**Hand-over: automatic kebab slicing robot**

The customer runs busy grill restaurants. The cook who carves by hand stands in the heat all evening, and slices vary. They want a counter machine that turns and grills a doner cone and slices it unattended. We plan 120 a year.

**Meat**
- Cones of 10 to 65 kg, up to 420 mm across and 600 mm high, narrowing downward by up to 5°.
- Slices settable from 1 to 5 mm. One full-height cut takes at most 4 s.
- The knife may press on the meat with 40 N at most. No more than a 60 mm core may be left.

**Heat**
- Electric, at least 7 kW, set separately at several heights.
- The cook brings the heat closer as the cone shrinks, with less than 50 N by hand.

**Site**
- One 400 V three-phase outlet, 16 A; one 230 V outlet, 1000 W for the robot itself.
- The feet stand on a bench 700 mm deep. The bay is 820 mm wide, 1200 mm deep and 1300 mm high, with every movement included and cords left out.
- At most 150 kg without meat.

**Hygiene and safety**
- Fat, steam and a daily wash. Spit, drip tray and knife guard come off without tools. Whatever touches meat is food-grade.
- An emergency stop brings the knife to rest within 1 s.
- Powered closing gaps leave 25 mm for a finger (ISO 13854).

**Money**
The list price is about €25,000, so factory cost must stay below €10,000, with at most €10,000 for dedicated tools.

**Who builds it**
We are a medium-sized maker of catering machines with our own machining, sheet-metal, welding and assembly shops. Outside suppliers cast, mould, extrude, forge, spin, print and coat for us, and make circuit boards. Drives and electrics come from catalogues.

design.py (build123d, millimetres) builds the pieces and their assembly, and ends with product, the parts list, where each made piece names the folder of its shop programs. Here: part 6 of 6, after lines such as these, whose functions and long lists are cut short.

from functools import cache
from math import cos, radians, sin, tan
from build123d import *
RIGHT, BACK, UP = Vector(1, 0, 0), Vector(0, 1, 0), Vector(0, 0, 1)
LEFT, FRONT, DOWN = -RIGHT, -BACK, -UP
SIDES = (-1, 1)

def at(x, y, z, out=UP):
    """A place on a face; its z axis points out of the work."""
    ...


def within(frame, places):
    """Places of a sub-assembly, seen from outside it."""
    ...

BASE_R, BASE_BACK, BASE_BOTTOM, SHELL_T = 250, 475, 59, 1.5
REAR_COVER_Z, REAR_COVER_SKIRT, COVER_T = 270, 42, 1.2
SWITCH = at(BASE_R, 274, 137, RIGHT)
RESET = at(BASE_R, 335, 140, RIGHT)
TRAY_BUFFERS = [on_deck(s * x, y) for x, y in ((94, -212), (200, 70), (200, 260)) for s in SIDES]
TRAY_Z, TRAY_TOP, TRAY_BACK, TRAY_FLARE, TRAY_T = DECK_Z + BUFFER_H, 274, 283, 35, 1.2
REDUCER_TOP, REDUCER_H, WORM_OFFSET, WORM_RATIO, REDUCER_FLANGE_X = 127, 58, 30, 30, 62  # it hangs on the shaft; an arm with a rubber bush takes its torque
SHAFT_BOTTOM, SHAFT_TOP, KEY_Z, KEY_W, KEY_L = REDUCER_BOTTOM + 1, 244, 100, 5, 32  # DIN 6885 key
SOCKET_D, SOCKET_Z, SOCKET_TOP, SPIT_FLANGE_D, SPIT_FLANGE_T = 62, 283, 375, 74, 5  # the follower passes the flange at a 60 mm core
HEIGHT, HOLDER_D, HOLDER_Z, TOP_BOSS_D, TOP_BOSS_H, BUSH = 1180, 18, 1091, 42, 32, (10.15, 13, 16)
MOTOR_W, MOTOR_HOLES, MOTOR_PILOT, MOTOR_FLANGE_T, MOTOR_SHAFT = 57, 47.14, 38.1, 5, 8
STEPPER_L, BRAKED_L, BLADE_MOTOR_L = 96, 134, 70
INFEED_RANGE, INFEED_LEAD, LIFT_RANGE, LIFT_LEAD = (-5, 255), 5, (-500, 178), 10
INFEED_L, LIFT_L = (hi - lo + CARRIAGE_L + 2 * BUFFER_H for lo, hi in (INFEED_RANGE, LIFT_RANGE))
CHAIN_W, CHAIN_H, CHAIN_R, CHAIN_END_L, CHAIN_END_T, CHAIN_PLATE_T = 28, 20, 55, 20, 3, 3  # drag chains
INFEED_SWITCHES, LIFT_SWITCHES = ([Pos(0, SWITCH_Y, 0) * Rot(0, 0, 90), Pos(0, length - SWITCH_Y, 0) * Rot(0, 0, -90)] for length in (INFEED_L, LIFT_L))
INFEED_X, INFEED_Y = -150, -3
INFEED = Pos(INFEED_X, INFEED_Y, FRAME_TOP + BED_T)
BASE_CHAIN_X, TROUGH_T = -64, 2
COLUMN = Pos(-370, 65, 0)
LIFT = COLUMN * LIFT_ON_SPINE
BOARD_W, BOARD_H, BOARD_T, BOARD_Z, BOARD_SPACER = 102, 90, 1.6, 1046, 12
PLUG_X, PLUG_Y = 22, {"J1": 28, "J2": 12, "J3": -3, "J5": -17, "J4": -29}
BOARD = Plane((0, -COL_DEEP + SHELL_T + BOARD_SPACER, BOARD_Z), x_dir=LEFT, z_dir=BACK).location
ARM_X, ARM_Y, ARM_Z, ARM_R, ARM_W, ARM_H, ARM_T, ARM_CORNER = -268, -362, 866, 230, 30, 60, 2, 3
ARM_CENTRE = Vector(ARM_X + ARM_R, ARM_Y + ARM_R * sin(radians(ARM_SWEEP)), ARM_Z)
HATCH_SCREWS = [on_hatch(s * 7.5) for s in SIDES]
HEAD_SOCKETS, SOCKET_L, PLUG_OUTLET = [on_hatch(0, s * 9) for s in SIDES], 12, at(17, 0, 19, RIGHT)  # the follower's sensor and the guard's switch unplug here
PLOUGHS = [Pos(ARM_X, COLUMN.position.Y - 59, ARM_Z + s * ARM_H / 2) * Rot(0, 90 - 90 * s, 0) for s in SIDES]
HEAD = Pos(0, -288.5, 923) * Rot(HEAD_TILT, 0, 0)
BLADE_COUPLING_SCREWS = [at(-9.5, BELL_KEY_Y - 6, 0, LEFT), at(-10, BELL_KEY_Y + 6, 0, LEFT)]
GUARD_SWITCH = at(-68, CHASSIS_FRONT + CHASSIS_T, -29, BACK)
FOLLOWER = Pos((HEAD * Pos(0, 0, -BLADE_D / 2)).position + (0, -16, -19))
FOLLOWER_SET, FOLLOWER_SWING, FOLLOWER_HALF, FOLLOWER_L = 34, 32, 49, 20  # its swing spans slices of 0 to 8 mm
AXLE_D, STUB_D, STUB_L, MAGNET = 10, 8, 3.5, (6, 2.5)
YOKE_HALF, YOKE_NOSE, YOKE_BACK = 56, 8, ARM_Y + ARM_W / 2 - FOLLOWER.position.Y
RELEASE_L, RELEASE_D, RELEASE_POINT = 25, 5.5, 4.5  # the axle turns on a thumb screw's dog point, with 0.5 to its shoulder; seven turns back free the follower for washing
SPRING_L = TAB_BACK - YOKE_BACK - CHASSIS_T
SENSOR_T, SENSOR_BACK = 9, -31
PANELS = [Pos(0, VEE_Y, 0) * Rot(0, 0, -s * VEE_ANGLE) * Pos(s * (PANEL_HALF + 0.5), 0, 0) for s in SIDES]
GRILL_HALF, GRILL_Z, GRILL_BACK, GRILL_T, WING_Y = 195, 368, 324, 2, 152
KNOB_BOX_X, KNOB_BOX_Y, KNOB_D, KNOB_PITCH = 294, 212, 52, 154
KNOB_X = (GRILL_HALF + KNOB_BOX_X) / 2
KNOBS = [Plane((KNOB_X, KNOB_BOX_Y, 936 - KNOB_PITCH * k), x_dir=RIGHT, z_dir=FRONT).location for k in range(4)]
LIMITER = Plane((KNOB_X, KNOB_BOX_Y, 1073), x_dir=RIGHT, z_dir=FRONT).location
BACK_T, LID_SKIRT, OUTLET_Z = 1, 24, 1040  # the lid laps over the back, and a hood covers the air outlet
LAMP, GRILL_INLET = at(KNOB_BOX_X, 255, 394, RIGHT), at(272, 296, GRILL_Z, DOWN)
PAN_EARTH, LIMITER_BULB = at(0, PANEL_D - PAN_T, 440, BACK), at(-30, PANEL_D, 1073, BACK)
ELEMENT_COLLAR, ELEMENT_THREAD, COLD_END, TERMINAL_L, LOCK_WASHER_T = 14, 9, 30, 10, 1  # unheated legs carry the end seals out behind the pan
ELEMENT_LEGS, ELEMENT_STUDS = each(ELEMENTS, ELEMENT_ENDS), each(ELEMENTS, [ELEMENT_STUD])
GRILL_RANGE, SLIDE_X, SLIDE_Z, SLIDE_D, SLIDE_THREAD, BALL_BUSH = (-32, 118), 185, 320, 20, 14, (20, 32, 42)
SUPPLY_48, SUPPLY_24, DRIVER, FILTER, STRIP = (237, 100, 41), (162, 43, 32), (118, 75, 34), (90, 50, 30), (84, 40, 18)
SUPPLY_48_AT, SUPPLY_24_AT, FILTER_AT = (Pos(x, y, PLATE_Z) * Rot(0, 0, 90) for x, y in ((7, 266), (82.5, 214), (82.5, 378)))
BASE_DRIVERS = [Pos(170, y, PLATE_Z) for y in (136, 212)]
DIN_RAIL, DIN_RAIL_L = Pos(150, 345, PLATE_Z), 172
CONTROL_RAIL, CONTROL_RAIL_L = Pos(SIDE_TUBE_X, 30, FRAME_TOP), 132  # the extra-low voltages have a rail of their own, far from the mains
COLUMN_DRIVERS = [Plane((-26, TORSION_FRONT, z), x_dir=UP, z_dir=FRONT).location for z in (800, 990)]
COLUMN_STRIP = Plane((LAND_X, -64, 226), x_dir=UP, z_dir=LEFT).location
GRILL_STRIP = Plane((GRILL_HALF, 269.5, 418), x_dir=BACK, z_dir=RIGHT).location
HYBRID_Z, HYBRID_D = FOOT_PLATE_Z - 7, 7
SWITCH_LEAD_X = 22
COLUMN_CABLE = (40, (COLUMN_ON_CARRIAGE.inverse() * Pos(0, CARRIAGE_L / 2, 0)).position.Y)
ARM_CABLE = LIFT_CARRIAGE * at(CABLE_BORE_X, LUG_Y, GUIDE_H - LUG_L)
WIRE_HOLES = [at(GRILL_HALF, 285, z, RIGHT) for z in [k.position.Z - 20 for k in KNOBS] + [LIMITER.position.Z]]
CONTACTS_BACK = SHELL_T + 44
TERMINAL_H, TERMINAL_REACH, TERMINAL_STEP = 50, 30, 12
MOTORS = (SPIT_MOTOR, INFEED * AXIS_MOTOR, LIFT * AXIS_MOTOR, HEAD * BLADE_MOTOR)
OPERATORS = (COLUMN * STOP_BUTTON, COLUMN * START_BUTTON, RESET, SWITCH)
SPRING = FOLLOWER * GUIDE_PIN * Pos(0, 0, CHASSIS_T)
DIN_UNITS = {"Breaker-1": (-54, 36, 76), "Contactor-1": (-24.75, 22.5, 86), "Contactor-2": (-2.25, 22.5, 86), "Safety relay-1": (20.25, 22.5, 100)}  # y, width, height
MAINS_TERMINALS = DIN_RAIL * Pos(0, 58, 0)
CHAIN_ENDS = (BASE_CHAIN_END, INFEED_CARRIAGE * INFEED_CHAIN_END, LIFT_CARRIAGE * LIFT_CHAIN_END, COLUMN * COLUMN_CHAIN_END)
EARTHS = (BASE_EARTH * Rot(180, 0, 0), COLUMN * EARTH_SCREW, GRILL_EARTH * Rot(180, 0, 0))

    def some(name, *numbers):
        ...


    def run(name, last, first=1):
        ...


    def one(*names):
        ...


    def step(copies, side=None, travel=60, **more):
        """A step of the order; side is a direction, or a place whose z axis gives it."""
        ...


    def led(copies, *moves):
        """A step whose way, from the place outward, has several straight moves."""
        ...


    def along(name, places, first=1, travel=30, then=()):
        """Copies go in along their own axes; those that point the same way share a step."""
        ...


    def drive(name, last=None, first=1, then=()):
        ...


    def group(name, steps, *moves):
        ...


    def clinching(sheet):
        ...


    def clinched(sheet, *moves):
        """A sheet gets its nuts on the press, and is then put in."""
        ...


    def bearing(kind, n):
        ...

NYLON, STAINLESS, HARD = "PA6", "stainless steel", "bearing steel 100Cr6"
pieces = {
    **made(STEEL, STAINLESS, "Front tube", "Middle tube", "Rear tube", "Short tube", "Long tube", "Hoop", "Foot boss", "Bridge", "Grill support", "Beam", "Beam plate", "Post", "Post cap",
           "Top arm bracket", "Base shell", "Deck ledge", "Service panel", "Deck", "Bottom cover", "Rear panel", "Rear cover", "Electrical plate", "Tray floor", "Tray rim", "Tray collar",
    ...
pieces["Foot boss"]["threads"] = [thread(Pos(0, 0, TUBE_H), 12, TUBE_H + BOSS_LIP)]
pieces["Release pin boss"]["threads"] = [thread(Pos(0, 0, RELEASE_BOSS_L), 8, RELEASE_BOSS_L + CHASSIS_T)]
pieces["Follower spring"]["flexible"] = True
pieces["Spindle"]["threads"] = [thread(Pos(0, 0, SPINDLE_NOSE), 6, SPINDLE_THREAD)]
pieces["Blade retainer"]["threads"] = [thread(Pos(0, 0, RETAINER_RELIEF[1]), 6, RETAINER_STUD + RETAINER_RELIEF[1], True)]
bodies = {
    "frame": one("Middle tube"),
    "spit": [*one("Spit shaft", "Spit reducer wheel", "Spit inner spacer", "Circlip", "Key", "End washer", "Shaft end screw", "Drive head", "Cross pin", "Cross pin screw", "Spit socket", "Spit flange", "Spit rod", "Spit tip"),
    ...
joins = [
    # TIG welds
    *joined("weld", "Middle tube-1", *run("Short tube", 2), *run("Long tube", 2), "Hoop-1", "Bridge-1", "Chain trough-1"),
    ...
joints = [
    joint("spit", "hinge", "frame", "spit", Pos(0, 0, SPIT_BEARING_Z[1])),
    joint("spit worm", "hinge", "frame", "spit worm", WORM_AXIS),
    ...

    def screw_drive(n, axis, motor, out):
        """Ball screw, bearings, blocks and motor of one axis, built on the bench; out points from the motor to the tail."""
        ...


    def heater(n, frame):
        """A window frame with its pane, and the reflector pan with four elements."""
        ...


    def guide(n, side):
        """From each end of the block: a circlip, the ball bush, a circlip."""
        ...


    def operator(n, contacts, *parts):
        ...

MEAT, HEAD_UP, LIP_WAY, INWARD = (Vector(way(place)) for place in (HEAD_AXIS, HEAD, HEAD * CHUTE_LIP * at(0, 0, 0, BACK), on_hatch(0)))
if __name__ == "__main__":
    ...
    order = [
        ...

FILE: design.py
        # Electrics in the base
        *group("electrics", [*clinching("Electrical plate-1"),
                             step([*one("Supply 48 V", "Supply 24 V", "Mains filter", "DIN rail"), *run("Stepper driver", 2)], UP), *drive("Base unit screw"),
                             *drive("Earth screw", 1), step("Earth washer-1", UP), step("Earth nut-1", UP)], UP * 60, FRONT * 42, RIGHT * 520),
        *drive("Plate screw", 3), *drive("Plate screw", 4, 4, [UP * 60, FRONT * 60, UP * 300]),
        step("Control rail-1", UP), *drive("Plate screw", 6, 5), step("Base terminals-1", UP),
        *group("base shell", [*clinching("Base shell-1"), step("Deck ledge-1", UP)], FRONT * 800), *drive("Hoop screw"),
        *operator(3, "Reset contact block", "Reset button", "Reset button cap"), *operator(4, "Main switch block", "Main switch"),
        step("Mains gland-1", RIGHT), led("Mains gland nut-1", LEFT * 7, UP * 200), *[led(copy, UP * 110, FRONT * 100, UP * 200) for copy in (*DIN_UNITS, "Mains terminals-1")],
        *group("outrigger", [step("Infeed carriage-1"), step("Cable grip-1", UP, 20)], LEFT * 220), *drive("Carriage screw", 16), *drive("Bracket screw", 4),
        *group("infeed chain", [step("Infeed chain plate-1"), step("Chain end-2", DOWN), *drive("Chain end screw", 4, 3)], UP * 120), *drive("Chain plate screw", 2),
        step("Slot seal-1", LEFT, 220), step(run("Seal bar", 2), LEFT, 220), *drive("Seal bar screw"),
        # Covers of the base
        *group("deck", [*clinching("Deck-1"), step("Deck seal-1", DOWN)], UP * 33, FRONT * 600), *drive("Deck screw"), *along("Buffer", TRAY_BUFFERS),
        step("Deck gasket-1", UP), step("Seal cap-1", UP, 100), *drive("Seal cap screw"), step("Spit seal-1", UP, 80), step("Cross pin-1", RIGHT), *drive("Cross pin screw"),
        *group("service panel", [step("Service panel-1"), step("Service seal-1", LEFT), step("Type plate-1", RIGHT)], RIGHT * 60), *drive("Service panel screw"),
        *group("left rear panel", [step("Rear panel-1"), step("Vent hood-1", BACK), step("Air filter-1", FRONT), *drive("Fan screw", 4)], BACK * 60),
        *group("right rear panel", [step("Rear panel-2"), step("Vent hood-2", BACK), step("Fan-1", FRONT), *drive("Fan screw", 8, 5)], BACK * 60), *drive("Rear panel screw"),
        step("Rear seal-1", in_place="opened"), *group("rear cover", [step("Rear cover-1"), step("Cover seal-1", DOWN, 10)], UP * 10, FRONT * 750),
        *drive("Rear cover screw"), step("Bottom cover-1", DOWN), *drive("Bottom screw"),
        *[s for n in range(1, 5) for s in group(f"foot {n}", [step([f"Foot pad-{n}", f"Foot stem-{n}"]), step(f"Foot nut-{n}", UP)], DOWN * 40)],
        # Column and lift
        *group("column", [
            step("Column foot plate-1"), step("Torsion tube-1", UP), step(run("Rivet nut", 14, 7), RIGHT, 20),
            *group("lift bed", [step("Lift bed-1"), step([*run("Lift rail", 2), *run("Lift rail block", 4)], LEFT), *drive("Lift rail screw"),
                                step(some("Limit switch", 3, 4), LEFT), *drive("Switch screw", 8, 5)], RIGHT * 60), *drive("Lift bed screw"),
            *group("spine", [step("Spine-1"), step(run("Spine stud", 6), LEFT, 10), step(run("Spine stud", 8, 7), BACK, 10),
                             *clinched("Column cap-1", UP * 60), *clinched("Column bottom-1", DOWN * 60)], BACK * 8, RIGHT * 200),
            step(run("Cover spacer", 7), RIGHT, 12)], LEFT * 200),
        *drive("Column bolt"), step("Lift carriage-1", LEFT, 180), *drive("Carriage screw", 32, 17),
        step(["Stepper driver-3", "Blade driver-1"], FRONT, 200), step("Terminal strip-1", LEFT, 160), *drive("Column unit screw"),
        step("Chain end-4", FRONT), step(run("Stud nut", 14, 13), FRONT),
        *group("control panel", [step("Column front-1"), step(one("Touchscreen", "Touchscreen overlay", "Touchscreen glass"), BACK), *drive("Screen screw"),
                                 *operator(1, "Stop contact block", "Emergency stop", "Emergency stop mushroom"), *operator(2, "Start contact block", "Start button", "Start button lens"),
                                 *drive("Earth screw", 2, 2), step("Earth washer-2", BACK), step("Earth nut-2", BACK),
                                 step(run("Board spacer", 3), BACK), *drive("Board screw", 3), step("IO board-1", BACK), *drive("Board screw", 6, 4)], FRONT * 60),
        *drive("Front screw"), step("Arm slot lip-1", RIGHT), step("Lip bar-1", RIGHT), step(run("Stud nut", 6), RIGHT),
        # Arm and head
        *group("arm", [
            step("Arm-1"), step("Arm lug-1", LEFT), step("Arm rear cap-1", BACK), step("Head seat-1", RIGHT), step("Arm end cap-1", RIGHT), *along("Plough", PLOUGHS),
            *group("chassis", [step("Head chassis-1"), *clinched("Slice chute-1", MEAT * 60), step("Head front-1", MEAT)], HEAD_UP * 60),
            *group("yoke", [step("Follower yoke-1"), step("Spring pin-1", BACK), step("Release pin boss-1", RIGHT)], DOWN * 60), step("Rest pin-1", LEFT), step("Follower bush-1", RIGHT, 10),
            *along("Hatch nut", HATCH_SCREWS, 1, 15), step("Motor grommet-1", RIGHT, 10), step("Head seal-1", HEAD_UP, 100), led("Chute lip-1", LIP_WAY * 20, MEAT * 60), *drive("Chute lip screw"),
            *group("guard plate", [step("Guard plate-1"), step("Guard switch-1", -MEAT), step("Guard switch nut-1", MEAT), step("Guard switch nut-2", -MEAT)], MEAT * 80), *drive("Head screw", 2),
            *group("knife drive", [
                step("Spindle housing-1"), step(bearing("Small", 4), -MEAT), step("Blade inner spacer-1", -MEAT), step("Blade outer spacer-1", -MEAT), step(bearing("Small", 3), -MEAT),
                step("Housing circlip-1", -MEAT), step("Blade seal-1", MEAT), *group("spindle", [step("Spindle-1"), step("Blade pin-1", MEAT)], MEAT * 70), step("Spindle clip-1", -MEAT),
                step("Blade coupling-1", -MEAT), step(one("Blade motor", "Blade rotor"), -MEAT), *drive("Motor screw", 16, 13),
                *along("Blade coupling screw", within(HEAD, BLADE_COUPLING_SCREWS), 1, 40), step("Blanking plug-1", LEFT, 20)], MEAT * -22, HEAD_UP * 140),
            *drive("Spindle housing screw"), led("Head cover-1", -MEAT, HEAD_UP * 120), *drive("Head screw", 6, 3),
            step("Angle sensor-1", LEFT), *drive("Sensor screw"), step("Follower spring-1", SPRING),
            step("Shield-1", RIGHT), *drive("Head screw", 8, 7)], RIGHT * 130),
        *drive("Lug screw"), step("Cable sleeve-1", LEFT, 120), step("Arm plug-1", RIGHT, 10),
        *group("hatch", [step("Arm hatch-1"), step("Hatch seal-1", -INWARD, 10), step(one("Sensor socket", "Switch socket"), INWARD, 20), step(run("Socket nut", 2), -INWARD, 20)], INWARD * 12, UP * 200),
        *drive("Hatch screw"), step(one("Sensor plug", "Switch plug"), INWARD, 10),
        *group("lift drive", screw_drive(2, "Lift", one("Lift motor", "Lift rotor"), UP), LEFT * 180), *drive("Lift block screw"), *drive("Bracket screw", 8, 5),
        *group("lift chain", [step("Lift chain bracket-1"), step("Chain end-3", FRONT), *drive("Chain end screw", 6, 5)], LEFT * 60), *drive("Chain plate screw", 4, 3),
        *group("column door", [step("Column door-1"), step("Column hood-1", LEFT)], BACK * 25, LEFT * 70), *drive("Door screw"),
        *group("side cover", [step("Side cover-1"), step(run("Weld stud", 6), LEFT, 10), step("Cover slot lip-1", LEFT), step("Lip bar-2", LEFT), step(run("Stud nut", 12, 7), LEFT)], RIGHT * 80),
        *drive("Side cover screw"),
        # Grill
        *guide(1, LEFT), *guide(2, RIGHT),
        *drive("Guide block screw"),
        *group("grill", [
            *clinching("Grill floor-1"), *[s for sheet in one("Left cheek", "Right cheek") for s in clinched(sheet, UP * 60)], step("Knob housing-1", RIGHT, 120), step("Seam baffle-1", UP),
            *group("grill lid", [step("Grill lid-1"), step(run("Pan tab", 2), DOWN)], UP * 60), step("Reset boot-1", UP, 10), step(run("Wire grommet", 5), RIGHT, 20),
            step(run("Grill shoe", 2), DOWN), led(run("Shoe plate", 2), UP * 30, BACK * 200), *drive("Shoe screw", then=[UP * 30, BACK * 200]), step(run("Guide shaft", 2), BACK), *drive("Shoe set screw"),
            *heater(1, "Left window frame-1"), *heater(2, "Right window frame-1"), *drive("Wing screw"),
            step("Terminal strip-2", BACK, 140), *drive("Grill terminal screw", then=[RIGHT * 20, BACK * 200]),
            *drive("Earth screw", 3, 3), led("Earth washer-3", UP * 30, BACK * 200), led("Earth nut-3", UP * 30, BACK * 200),
            *[step([f"Regulator-{n}", f"Regulator shaft-{n}"], BACK, 140) for n in range(1, 5)], led("Temperature limiter-1", DOWN * 30, BACK * 200), *drive("Regulator screw"),
            step(run("Knob", 4), FRONT), step("Pilot lamp-1", RIGHT), led("Pilot lamp nut-1", LEFT * 28, UP * 20, BACK * 200), step("Grill gland-1", DOWN), led("Grill gland nut-1", UP * 30, BACK * 200),
            *group("grill back", [*clinching("Grill back-1"), step("Grill hood-1", BACK)], DOWN * (LID_SKIRT - GRILL_T), BACK * 60), *drive("Back screw")], FRONT * 170),
        step(run("Stop washer", 2), BACK), *drive("Stop screw"), step("Grill lock screw-1", RIGHT, 28),
        # Tray, spit, top arm and blade
        *group("tray", [step("Tray floor-1"), step("Tray rim-1", FRONT, 600), step("Tray collar-1", UP)], UP * (SHAFT_TOP - TRAY_Z + 0.5), FRONT * 600),
        step("Drive head-1", UP, 70),
        *group("top arm", [step("Top arm-1"), step("Top boss-1", UP), step(run("Crush tube", 3), RIGHT)], UP * 60), *drive("Top arm bolt"), step(run("Top arm nut", 3), LEFT),
        *group("spit", [step("Spit rod-1"), step("Spit tip-1", UP), step("Spit flange-1", DOWN, 80), step("Spit socket-1", DOWN, 80), step(run("Meat pin", 2), FRONT)], UP * 25, RIGHT * 400),
        *group("top holder", [step("Top holder-1"), step("Top bush-1", DOWN)], UP * 100),
        step("Blade-1", MEAT), step("Blade retainer-1", MEAT),
        *group("guard", [step("Guard face-1"), step(run("Guard boss", 2), -MEAT), step("Guard rim-1", HEAD_UP), step("Guard magnet-1", -MEAT)], MEAT * 40),
        step("Top thumb screw-1", -MEAT, 14), step("Side thumb screw-1", RIGHT, 10),
        *group("follower", [step("Follower axle-1"), step("Follower-1", BACK), step("Stop pin-1", FRONT), step("Sensor magnet-1", LEFT)], RIGHT * (STUB_L + 0.2), BACK * 60),
        led("Release pin-1", RIGHT * (RELEASE_L + 0.5), DOWN * 100),
    ]

    def cable(d, *runs, finish="black rubber"):
        """Each run is a body and the corners of the way on it; corners are rounded, to a fourth number if there is one, and the cable hangs free between runs."""
        through = []
        for body, corners in zip(runs[::2], runs[1::2]):
            points, radii = [Vector(*tuple(c)[:3]) for c in corners], [(*c, 3.2 * d)[3] for c in corners]
            ways = [(b - a).normalized() for a, b in zip(points, points[1:])]
            through.append([body, points[0], ways[0]])
            for corner, r, u, v in zip(points[1:], radii[1:], ways, ways[1:]):
                setback = r * tan(radians(u.get_angle(v) / 2))
                through += [[body, corner - u * setback, u], [body, corner + v * setback, v]]
            if (points[-1] - through[-1][1]).length > 0.01:
                through.append([body, points[-1], ways[-1]])
        return {"d": d, "finish": finish, "through": through}

    def spots(place, *points):
        return [(place * Pos(*point)).position for point in points]

    def terminal(place, size, end, across=0):
        """A terminal at one end of a cased unit, and the way out of it."""
        return place * Pos(end * (size[0] / 2 - 15.5), across, size[2] - 8)

    def driver_end(driver, end, across):
        """A plug in the end of a driver in the column."""
        return driver * at(end * (DRIVER[0] / 2 - 9), across, 13, RIGHT * end)

    def din(name, side, along_rail=0, n=1):
        y, _, height = DIN_UNITS[f"{name}-{n}"]
        return DIN_RAIL * Pos(side * 32, y + along_rail, height - 26)

    def row(terminals, side, along_rail):
        return terminals * Pos(side * (TERMINAL_REACH - 10), along_rail, TERMINAL_H - TERMINAL_STEP)

    def socket(n):
        length = (STEPPER_L, STEPPER_L, BRAKED_L, BLADE_MOTOR_L)[n]
        return MOTORS[n] * at(0, MOTOR_W / 2 + 10, 17 - length, BACK)

    def lead(place, length):
        return spots(place, (0, 0, 0), (0, 0, length))

    def wire(d, body, a, out_a, b, out_b, *corners, **more):
        """From one terminal to another, leaving each square to its face."""
        return cable(d, body, [*lead(a, out_a), *corners, *lead(b, out_b)[::-1]], **more)

    def over(d, a, b, z, *corners, **more):
        """A wire of the base that rises from one terminal to the height z and comes down on the other."""
        return wire(d, "frame", a, z - a.position.Z, b, z - b.position.Z, *[(x, y, z) for x, y in corners], **more)

    def contacts(n):
        return OPERATORS[n] * at(0, 0, -CONTACTS_BACK, DOWN)

    def contacts_top(button):
        return Pos(button.position + (-28, 0, 16))

    def plug(name):
        return COLUMN * BOARD * Pos(PLUG_X, PLUG_Y[name], BOARD_T)

    def in_chain(n, across, y):
        """A point on the middle line of the chain that leaves the chain end n."""
        return (CHAIN_ENDS[n - 1] * Pos(across, y, CHAIN_H / 2)).position

    def chain_loop(n, across, straight, toward):
        """From a fixed chain end to the middle of the chain's bend."""
        corner = in_chain(n, across, CHAIN_END_L + straight + CHAIN_R)
        return [(*corner, CHAIN_R), corner + toward * CHAIN_R]

    def column_cable(s):
        """From the base's terminals through the chain and the carriage's groove to the column's terminals."""
        start, x, y = row(CONTROL_RAIL, -1, 6 + 5 * s), BASE_CHAIN_X + 4 * s, COLUMN.position.Y + COLUMN_CABLE[1] - 4 * s
        top, rise, z = in_chain(2, 0, 0).Z, COLUMN.position.X + COLUMN_CABLE[0], 199.5 - 3.6 * s
        base = [*lead(start, 60), (90, 124 + 4 * s, 190), (46, 128 + 4 * s, 165), (-5, 128 + 4 * s, 108), (x, 128 + 4 * s, 108), (x, 180, in_chain(1, 0, 0).Z)]
        column = [in_chain(2, -4 * s, 45), (x, y, top), (x - 46, y, HYBRID_Z), (rise, y, HYBRID_Z), (rise, y, z), *spots(COLUMN, (55, -27, z), (55, -47, z))]
        return cable(HYBRID_D, "frame", base + chain_loop(1, 4 * s, BASE_RUN, UP), "column", column)

    def head_cable(d, start, across, offset, sweep, *end):
        """Through the lift's chain and the sleeve, and along the inside of the arm as far as the angle sweep."""
        x, y, z = in_chain(3, across, 0).X, ARM_CABLE.position.Y + offset[0], ARM_Z + offset[1]
        bend = [(ARM_CENTRE.X - ARM_R * cos(radians(a)), ARM_CENTRE.Y - ARM_R * sin(radians(a)), z) for a in range(0, sweep + 1, 15)]
        return cable(d, "column", start + chain_loop(4, across, LIFT_RUN, FRONT), "knife arm", [(x, y, in_chain(3, 0, 45).Z), (x, y, z), (ARM_X + 8, y, z), *bend, *end])

    def behind_socket(n):
        return spots(HEAD_SOCKETS[n], (0, 0, -SOCKET_L - 15), (0, 0, -SOCKET_L))

    def pigtail(n, device, out):
        """A device's own short lead, along the arm to its plug."""
        corner = lead(device, out)[1]
        return wire(3.5, "knife arm", device, out, HEAD_SOCKETS[n] * PLUG_OUTLET, 4, (-87, corner.Y + 1.5, corner.Z))

    def zone(n):
        """Live and neutral from a regulator to the two elements at its height."""
        wires, z = [], WIRE_HOLES[n].position.Z
        for i, panel in zip(SIDES, PANELS):
            for k, leg in zip(SIDES, ELEMENT_LEGS[2 * n:2 * n + 2]):
                x, y = KNOB_X + 10 * i, WIRE_HOLES[n].position.Y + 3 * i
                corners = [(x, KNOB_BOX_Y + COVER_T + 42, z + 3 * k + 8), (x, y, z + 3 * k), (GRILL_HALF - 20, y, z + 3 * k), *lead(panel * leg * Pos(0, 0, COLD_END + TERMINAL_L), 20)[::-1]]
                wires.append(cable(3, "grill", corners, **HOT))
        return wires

    def pan_earth(panel, s):
        """From the stud of a reflector pan, through the lowest grommet, to the grill's earth terminal."""
        y, z = WIRE_HOLES[3].position.Y, WIRE_HOLES[3].position.Z + 6 * s
        return wire(3, "grill", panel * PAN_EARTH * Pos(0, 0, 10), 30, terminal(GRILL_STRIP, STRIP, -1, 2 * s - 9), 14 - 2 * s, (150, y, z), (219 - 2 * s, y, z), (219 - 2 * s, 270, 430 + 2 * s), **HOT_EARTH)

    def infeed_switch_cable(switch, k, *corners):
        """Down through the bed, out from under it, and behind the spit drive."""
        y, z = corners[-1][1], 140 + k
        return cable(3, "frame", [*spots(INFEED * switch, (9, 0, 10), (SWITCH_LEAD_X, 0, 10), (SWITCH_LEAD_X, 0, -24)), *corners, (36 - k, y, 100), (36 - k, y, z), (108, y, z),
                                  *lead(terminal(INFEED_DRIVER, DRIVER, -1, 2 * k), 20 + k)[::-1]])

    def regulator(n, across):
        return KNOBS[n] * at(across, 14, -COVER_T - 42, DOWN)

    BASE_RUN, LIFT_RUN = 5, 96  # the straight part of each chain's fixed run, as drawn
    STRIP_AT, LIFT_DRIVER, BLADE_DRIVER = within(COLUMN, [COLUMN_STRIP, *COLUMN_DRIVERS])
    INFEED_DRIVER, SPIT_DRIVER = BASE_DRIVERS
    EARTH_STUDS = [earth * at(0, 0, -10, DOWN) for earth in EARTHS]
    EARTH, CHAIN = {"finish": "#9acd32 plastic"}, {"finish": "black plastic"}
    HOT, HOT_EARTH = {"finish": "white fabric"}, {"finish": "#9acd32 fabric"}  # nickel wire in glass silk, 350 C
    LIMITER_REAR = [LIMITER * at(s * 14, -20, -COVER_T - 45, DOWN) for s in SIDES]

    # Rails
    #   230 V, 3.9 A: mains cord, mains terminals, main switch, 6 A breaker, filter; on to the 24 V supply, and through both contactors to the 48 V supply; earth to the studs of base and column.
    #   48 V, 15.6 A: supply, fused terminals, three stepper drivers (4 A a phase, 2 A each from the rail) and the blade driver (3.8 A rated, 8.6 A at the peak): 14.6 A at most.
    #   24 V, 2.5 A: supply, fused terminals, safety relay, contactor coils, fan, IO board, touchscreen, brake and the drivers' logic: 1.4 A.
    #   400 V three-phase, 13 A: grill cord, terminal strip, thermal cut-out and four two-circuit regulators by a 9 mm glass-silk cable 4 x 2.5 mm2,
    #   eight 1 kW elements (3, 3 and 2 a phase); earth to the studs of the grill's floor and both pans.
    # Base terminals, 18: fused, 48 V to the base's drivers (6.3 A) and to the column (8 A, slow), 24 V to the base and to the column (2 A each);
    #   plain, four for 0 V, earth, CAN high, low and screen, the quick stop, four for the stop channels, and the brake's switched 24 V.
    # Drivers and inputs
    #   Spit motor and encoder: Stepper driver-2. Infeed motor, encoder and limit switches: Stepper driver-1.
    #   Lift motor, encoder and limit switches: Stepper driver-3. Blade motor and Hall sensors: Blade driver, by the 7 mm cable in the arm, which plugs into the motor.
    #   Lift brake, start button with lamp, follower's angle sensor (3-pole plug on the hatch, 3.5 mm cable in the arm): IO board. Touchscreen, board and drivers share CANopen.
    #   Stop button and guard switch (4-pole plug on the hatch, 3.5 mm cable in the arm): in series on both channels of the safety relay. Its instant contact opens the drivers' quick-stop inputs,
    #   and the blade is braked in 0.15 s; after 0.5 s it drops both contactors and the brake's supply. It resets only if both mirror contacts have closed.
    #   Two 7 mm chain cables lead to the column: one for 48 V and earth, one for 24 V, the brake's switched 24 V, CAN, the quick stop and both stop channels.
    cables = [
        # Base: mains
        cable(8, "frame", [(365, 420, 56), (312, 420, 92), (285, 420, 104), (228, 420, 104), (180, 404, 112)]),
        cable(3, "frame", [(180, 407, 124), (205, 407, 124), *lead(EARTH_STUDS[0], 20)[::-1]], **EARTH),
        over(5, row(MAINS_TERMINALS, 1, -5), contacts_top(SWITCH), 182, (222, 380)),
        cable(5, "frame", [(204.5, 282, 137), (192, 282, 137)]),
        over(5, din("Breaker", -1), terminal(FILTER_AT, FILTER, -1), 170),
        over(5, terminal(FILTER_AT, FILTER, 1, 10), din("Contactor", -1, -5), 178),
        over(5, din("Contactor", 1, -6), din("Contactor", 1, 6, 2), 174),
        over(5, din("Contactor", -1, -5, 2), terminal(SUPPLY_48_AT, SUPPLY_48, 1, -32), 186),
        over(5, terminal(FILTER_AT, FILTER, 1, -18), terminal(SUPPLY_24_AT, SUPPLY_24, 1, -12), 142),
        # Base: 48 V, 24 V and the stop circuit
        over(5, terminal(SUPPLY_48_AT, SUPPLY_48, -1, -32), row(CONTROL_RAIL, -1, 48), 175),
        over(4, terminal(SUPPLY_24_AT, SUPPLY_24, -1, 12), row(CONTROL_RAIL, -1, 32), 158),
        over(5, row(CONTROL_RAIL, 1, 48), terminal(INFEED_DRIVER, DRIVER, 1, -20), 150),
        over(4, terminal(SPIT_DRIVER, DRIVER, 1, -20), terminal(INFEED_DRIVER, DRIVER, 1, 20), 145),
        over(3, contacts_top(RESET), din("Safety relay", 1, -4), 196),
        over(3, din("Safety relay", -1, -6), din("Contactor", -1, 6), 200),
        over(3, din("Safety relay", -1, 6), din("Contactor", -1, 6, 2), 184),
        over(5, din("Safety relay", 1, 6), row(CONTROL_RAIL, -1, -16), 202, (182, 340), (182, 60)),
        cable(3, "frame", [(172, BASE_BACK - 25, 198), (176, 330, 202), (176, -5, 202), *lead(row(CONTROL_RAIL, -1, -42), 30)[::-1]]),
        # Base: motors, limit switches and CAN
        wire(6, "frame", terminal(INFEED_DRIVER, DRIVER, -1, -22), 54, socket(1), 60, (126.5, -154, 174)),
        over(6, terminal(SPIT_DRIVER, DRIVER, -1), socket(0), 165),
        infeed_switch_cable(INFEED_SWITCHES[0], 0, (-70, 30, 78), (-70, 30, 100), (-70, 108, 100)),
        infeed_switch_cable(INFEED_SWITCHES[1], 6, (INFEED_X, 116, 78), (-96, 116, 78), (-58, 116, 100)),
        over(4, row(CONTROL_RAIL, 1, -6), terminal(INFEED_DRIVER, DRIVER, 1, -8), 162),
        over(4, terminal(SPIT_DRIVER, DRIVER, 1, -8), terminal(INFEED_DRIVER, DRIVER, 1, 8), 155),
        # From the base to the column
        cable(CHAIN_H, "frame", [in_chain(1, 0, CHAIN_END_L), *chain_loop(1, 0, BASE_RUN, UP)], "column", [in_chain(2, 0, 45), in_chain(2, 0, CHAIN_END_L)], **CHAIN),
        *[column_cable(s) for s in SIDES],
        # Column
        wire(6, "column", terminal(STRIP_AT, STRIP, -1, 8), 105, driver_end(LIFT_DRIVER, -1, 0), 490, *spots(COLUMN, (-54, 59, 199.5))),
        cable(6, "column", spots(driver_end(LIFT_DRIVER, 1, -10), (0, 0, 0)) + spots(driver_end(BLADE_DRIVER, -1, -10), (0, 0, 0))),
        wire(5, "column", terminal(STRIP_AT, STRIP, 1, 4), 119, plug("J1"), 20, *spots(COLUMN, (-68, -55, 1030))),
        wire(4, "column", terminal(STRIP_AT, STRIP, 1, 12), 112, contacts(0), 16, *spots(COLUMN, (-61, -43.5, 971))),
        wire(3, "column", terminal(STRIP_AT, STRIP, 1, -12), 119, EARTH_STUDS[1], 12, *spots(COLUMN, (-68, -83, 945), (34, -83, 945)), **EARTH),
        wire(4, "column", plug("J2"), 45, at(-400, -10.5, 860, BACK), 20),
        wire(3, "column", plug("J3"), 36, contacts(1), 12, (-400, 17.5, 925)),
        wire(3, "column", plug("J4"), 25, socket(2) * Pos(0, 6, 0), 16, (-410, 0, 230)),
        wire(6, "column", driver_end(LIFT_DRIVER, -1, -14), 528, socket(2), 27, *spots(COLUMN, (-63, 40, 222), (-63, -65.5, 222), (-9, -65.5, 170))),
        cable(3, "column", [*spots(LIFT, (-9, 5, 20), (-59, 5, 20), (-59, 5, 62)), driver_end(LIFT_DRIVER, -1, -27).position]),
        cable(3, "column", [*spots(LIFT, (-9, LIFT_L - 5, 20), (-64, LIFT_L - 5, 20), (-64, LIFT_L - 5, 107)), *spots(COLUMN, (-44, 80, 1100), (-44, 80, 900)),
                            *lead(driver_end(LIFT_DRIVER, 1, 16), 25)[::-1]]),
        # From the column to the head
        cable(CHAIN_H, "column", [in_chain(4, 0, CHAIN_END_L), *chain_loop(4, 0, LIFT_RUN, FRONT)], "knife arm", [in_chain(3, 0, 45), in_chain(3, 0, CHAIN_END_L)], **CHAIN),
        head_cable(7, [*lead(driver_end(BLADE_DRIVER, -1, 25), 25), in_chain(4, -5, -200)], -5, (0, -2.2), 75,
                   *spots(HEAD, (-66, -82, -36), (43, -82, -36), (43, -130, 34), (10, -130, 34))),
        head_cable(3.5, [*lead(plug("J5"), 40), *spots(COLUMN, (-59, -50, 1080)), in_chain(4, 3, -409)], 3, (-1.9, 3.4), 45, *behind_socket(0)),
        head_cable(3.5, [*lead(contacts(0) * Pos(0, 8, 0), 12), *spots(COLUMN, (-63, -47.5, 1000), (-63, -47.5, 1088)), in_chain(4, 7, -417)], 7, (1.9, 3.4), 45, *behind_socket(1)),
        pigtail(0, FOLLOWER * at(-YOKE_HALF - 5.5, SENSOR_BACK, 0, FRONT), 12),
        pigtail(1, HEAD * GUARD_SWITCH * at(0, 0, -32, DOWN), 12.5),
        # Grill
        cable(13, "grill", [(395, 296, 149), (332, 296, 204), (291, 296, 262), (272, 296, 321), *lead(terminal(GRILL_STRIP, STRIP, 1), 67)[::-1]]),

        cable(3, "grill", [*lead(terminal(GRILL_STRIP, STRIP, -1, -12), 30), *lead(EARTH_STUDS[2], 28)[::-1]], **HOT_EARTH),
        wire(3, "grill", terminal(GRILL_STRIP, STRIP, -1), 30, LAMP * at(0, 0, -26, DOWN), 15, **HOT),
        wire(9, "grill", terminal(GRILL_STRIP, STRIP, -1, 13), 75, LIMITER_REAR[1], 54, (280, 312, 445), (280, 312, 900), (258.5, 312, 980), **HOT),
        wire(9, "grill", LIMITER_REAR[0], 48, regulator(0, -14), 51, **HOT),
        *[wire(9, "grill", regulator(n, 14), 51, regulator(n + 1, -14), 51, **HOT) for n in range(3)],
        *[pan_earth(panel, s) for panel, s in zip(PANELS, SIDES)],
        *[strand for n in range(4) for strand in zone(n)],
        # The cut-out's capillary; its bulb is clipped to the top of the right pan, where the air behind the pans is hottest, and isn't drawn
        wire(1.5, "grill", LIMITER * at(0, 0, -COVER_T - 45, DOWN), 26.8, PANELS[1] * LIMITER_BULB, 30, (150, 285, LIMITER.position.Z), finish=STAINLESS),
    ]

    product = {
        "name": "kebab slicing robot with electric grill",
        "yearly": 120,
        "pieces": pieces,
        "bodies": bodies,
        "joins": joins,
        "joints": joints,
        "stops": [
            {"joint": "infeed", "at": INFEED_RANGE[0], "between": ["Infeed carriage-1", "Buffer-7"]},
            {"joint": "infeed", "at": INFEED_RANGE[1], "between": ["Infeed carriage-1", "Buffer-8"]},
            {"joint": "lift", "at": LIFT_RANGE[0], "between": ["Lift carriage-1", "Buffer-9"]},
            {"joint": "lift", "at": LIFT_RANGE[1], "between": ["Lift carriage-1", "Buffer-10"]},
            {"joint": "follower", "at": 0, "between": ["Stop pin-1", "Rest pin-1"]},
            {"joint": "follower", "at": FOLLOWER_SWING, "between": ["Follower-1", "Spring pin-1"]},
            {"joint": "release pin", "at": 0, "between": ["Release pin-1", "Release pin boss-1"]},
            {"joint": "grill", "at": GRILL_RANGE[0], "between": ["Stop washer-2", "Guide block-2"]},
            {"joint": "grill", "at": GRILL_RANGE[1], "between": ["Grill shoe-2", "Guide block-2"]},
            {"joint": "grill lock", "at": 0, "between": ["Grill lock screw-1", "Guide shaft-2"]},
            {"joint": "top holder", "at": 0, "between": ["Top holder-1", "Top boss-1"]},
        ],
        "couples": [
            {"follows": "spit worm", "drive": "spit", "ratio": WORM_RATIO, "between": ["Spit reducer worm-1", "Spit reducer wheel-1"], "unit": True},
            {"follows": "infeed screw", "drive": "infeed", "ratio": -360 / INFEED_LEAD, "between": ["Infeed ball screw-1", "Infeed ball nut-1"], "unit": True},
            {"follows": "lift screw", "drive": "lift", "ratio": -360 / LIFT_LEAD, "between": ["Lift ball screw-1", "Lift ball nut-1"], "unit": True},
        ],
        "bends": [["Slot seal-1", copy] for copy in one("Infeed carriage", "Cable grip")] + [[lip, copy] for lip in one("Arm slot lip", "Cover slot lip") for copy in ("Arm-1", *run("Plough", 2))],
        "springs": [{"copy": "Follower spring-1", "from": ["knife arm", list(SPRING.position)], "to": ["follower", list((SPRING * Pos(0, 0, SPRING_L)).position)]}],
        "drives": [
            {"joint": "spit", "by": ["Stepper motor-1", "Stepper rotor-1"], "rated": 20, "peak": 30, "speed": 30},
            {"joint": "infeed", "by": ["Stepper motor-2", "Stepper rotor-2"], "rated": 400, "peak": 800, "speed": 100},
            {"joint": "lift", "by": ["Lift motor-1", "Lift rotor-1"], "rated": 300, "peak": 600, "speed": 250, "brake": True},
            {"joint": "blade", "by": ["Blade motor-1", "Blade rotor-1"], "rated": 0.4, "peak": 0.9, "speed": 21000},
        ],
        "tools": [{"on": "Spit flange-1", "at": [0, 0, SOCKET_TOP + SPIT_FLANGE_T], "payload_kg": 65}, {"on": "Blade retainer-1", "at": list(HEAD.position), "payload_kg": 4}],
        "carries": [{"on": ["Spit flange-1"], "newtons": 640}],
        "cables": cables,
        "order": order,
        "show": [
            {"move": {"knob 1": 120, "knob 2": 120, "knob 3": 120, "knob 4": 120, "lift": 170, "spit": 60}, "seconds": 0.8},
            {"move": {"infeed": 130, "blade": 720}, "seconds": 0.7},
            {"move": {"follower": 12, "infeed": 135, "blade": 1080}, "seconds": 0.2},
            {"move": {"lift": -496, "infeed": 190, "blade": 3600}, "seconds": 1.6},
            {"move": {"follower": 0, "infeed": 90, "blade": 4320}, "seconds": 0.5},
            {"move": {"lift": 170, "spit": 120, "blade": 5400}, "seconds": 1},
            {"move": {"follower": 12, "infeed": 135, "blade": 6120}, "seconds": 0.4},
            {"move": {"lift": -496, "infeed": 190, "blade": 8640}, "seconds": 1.6},
            {"move": {"follower": 0, "infeed": 0, "spit": 240, "blade": 9360}, "seconds": 0.6},
            {"move": {"lift": 0, "spit": 360}, "seconds": 0.8},
        ],
        # Volts and watts are the robot's; the grill has a cord of its own for 400 V and 8 kW
        # At full heat the sheaths reach 880 C at most, the panes 575 C and the pans 190 C at the cut-out's bulb.
        "spec": {"size": [767, None, HEIGHT], "grams": 120000, "volts": 230, "watts": 1000, "hot": {copy: 880 for copy in run("Heating element", 8)},
                 "loads": [{"on": "Spit flange-1", "newtons": 640, "way": [0, 0, -1]}, {"on": "Blade retainer-1", "newtons": 40, "way": [0, -1, 0]}]},
    }
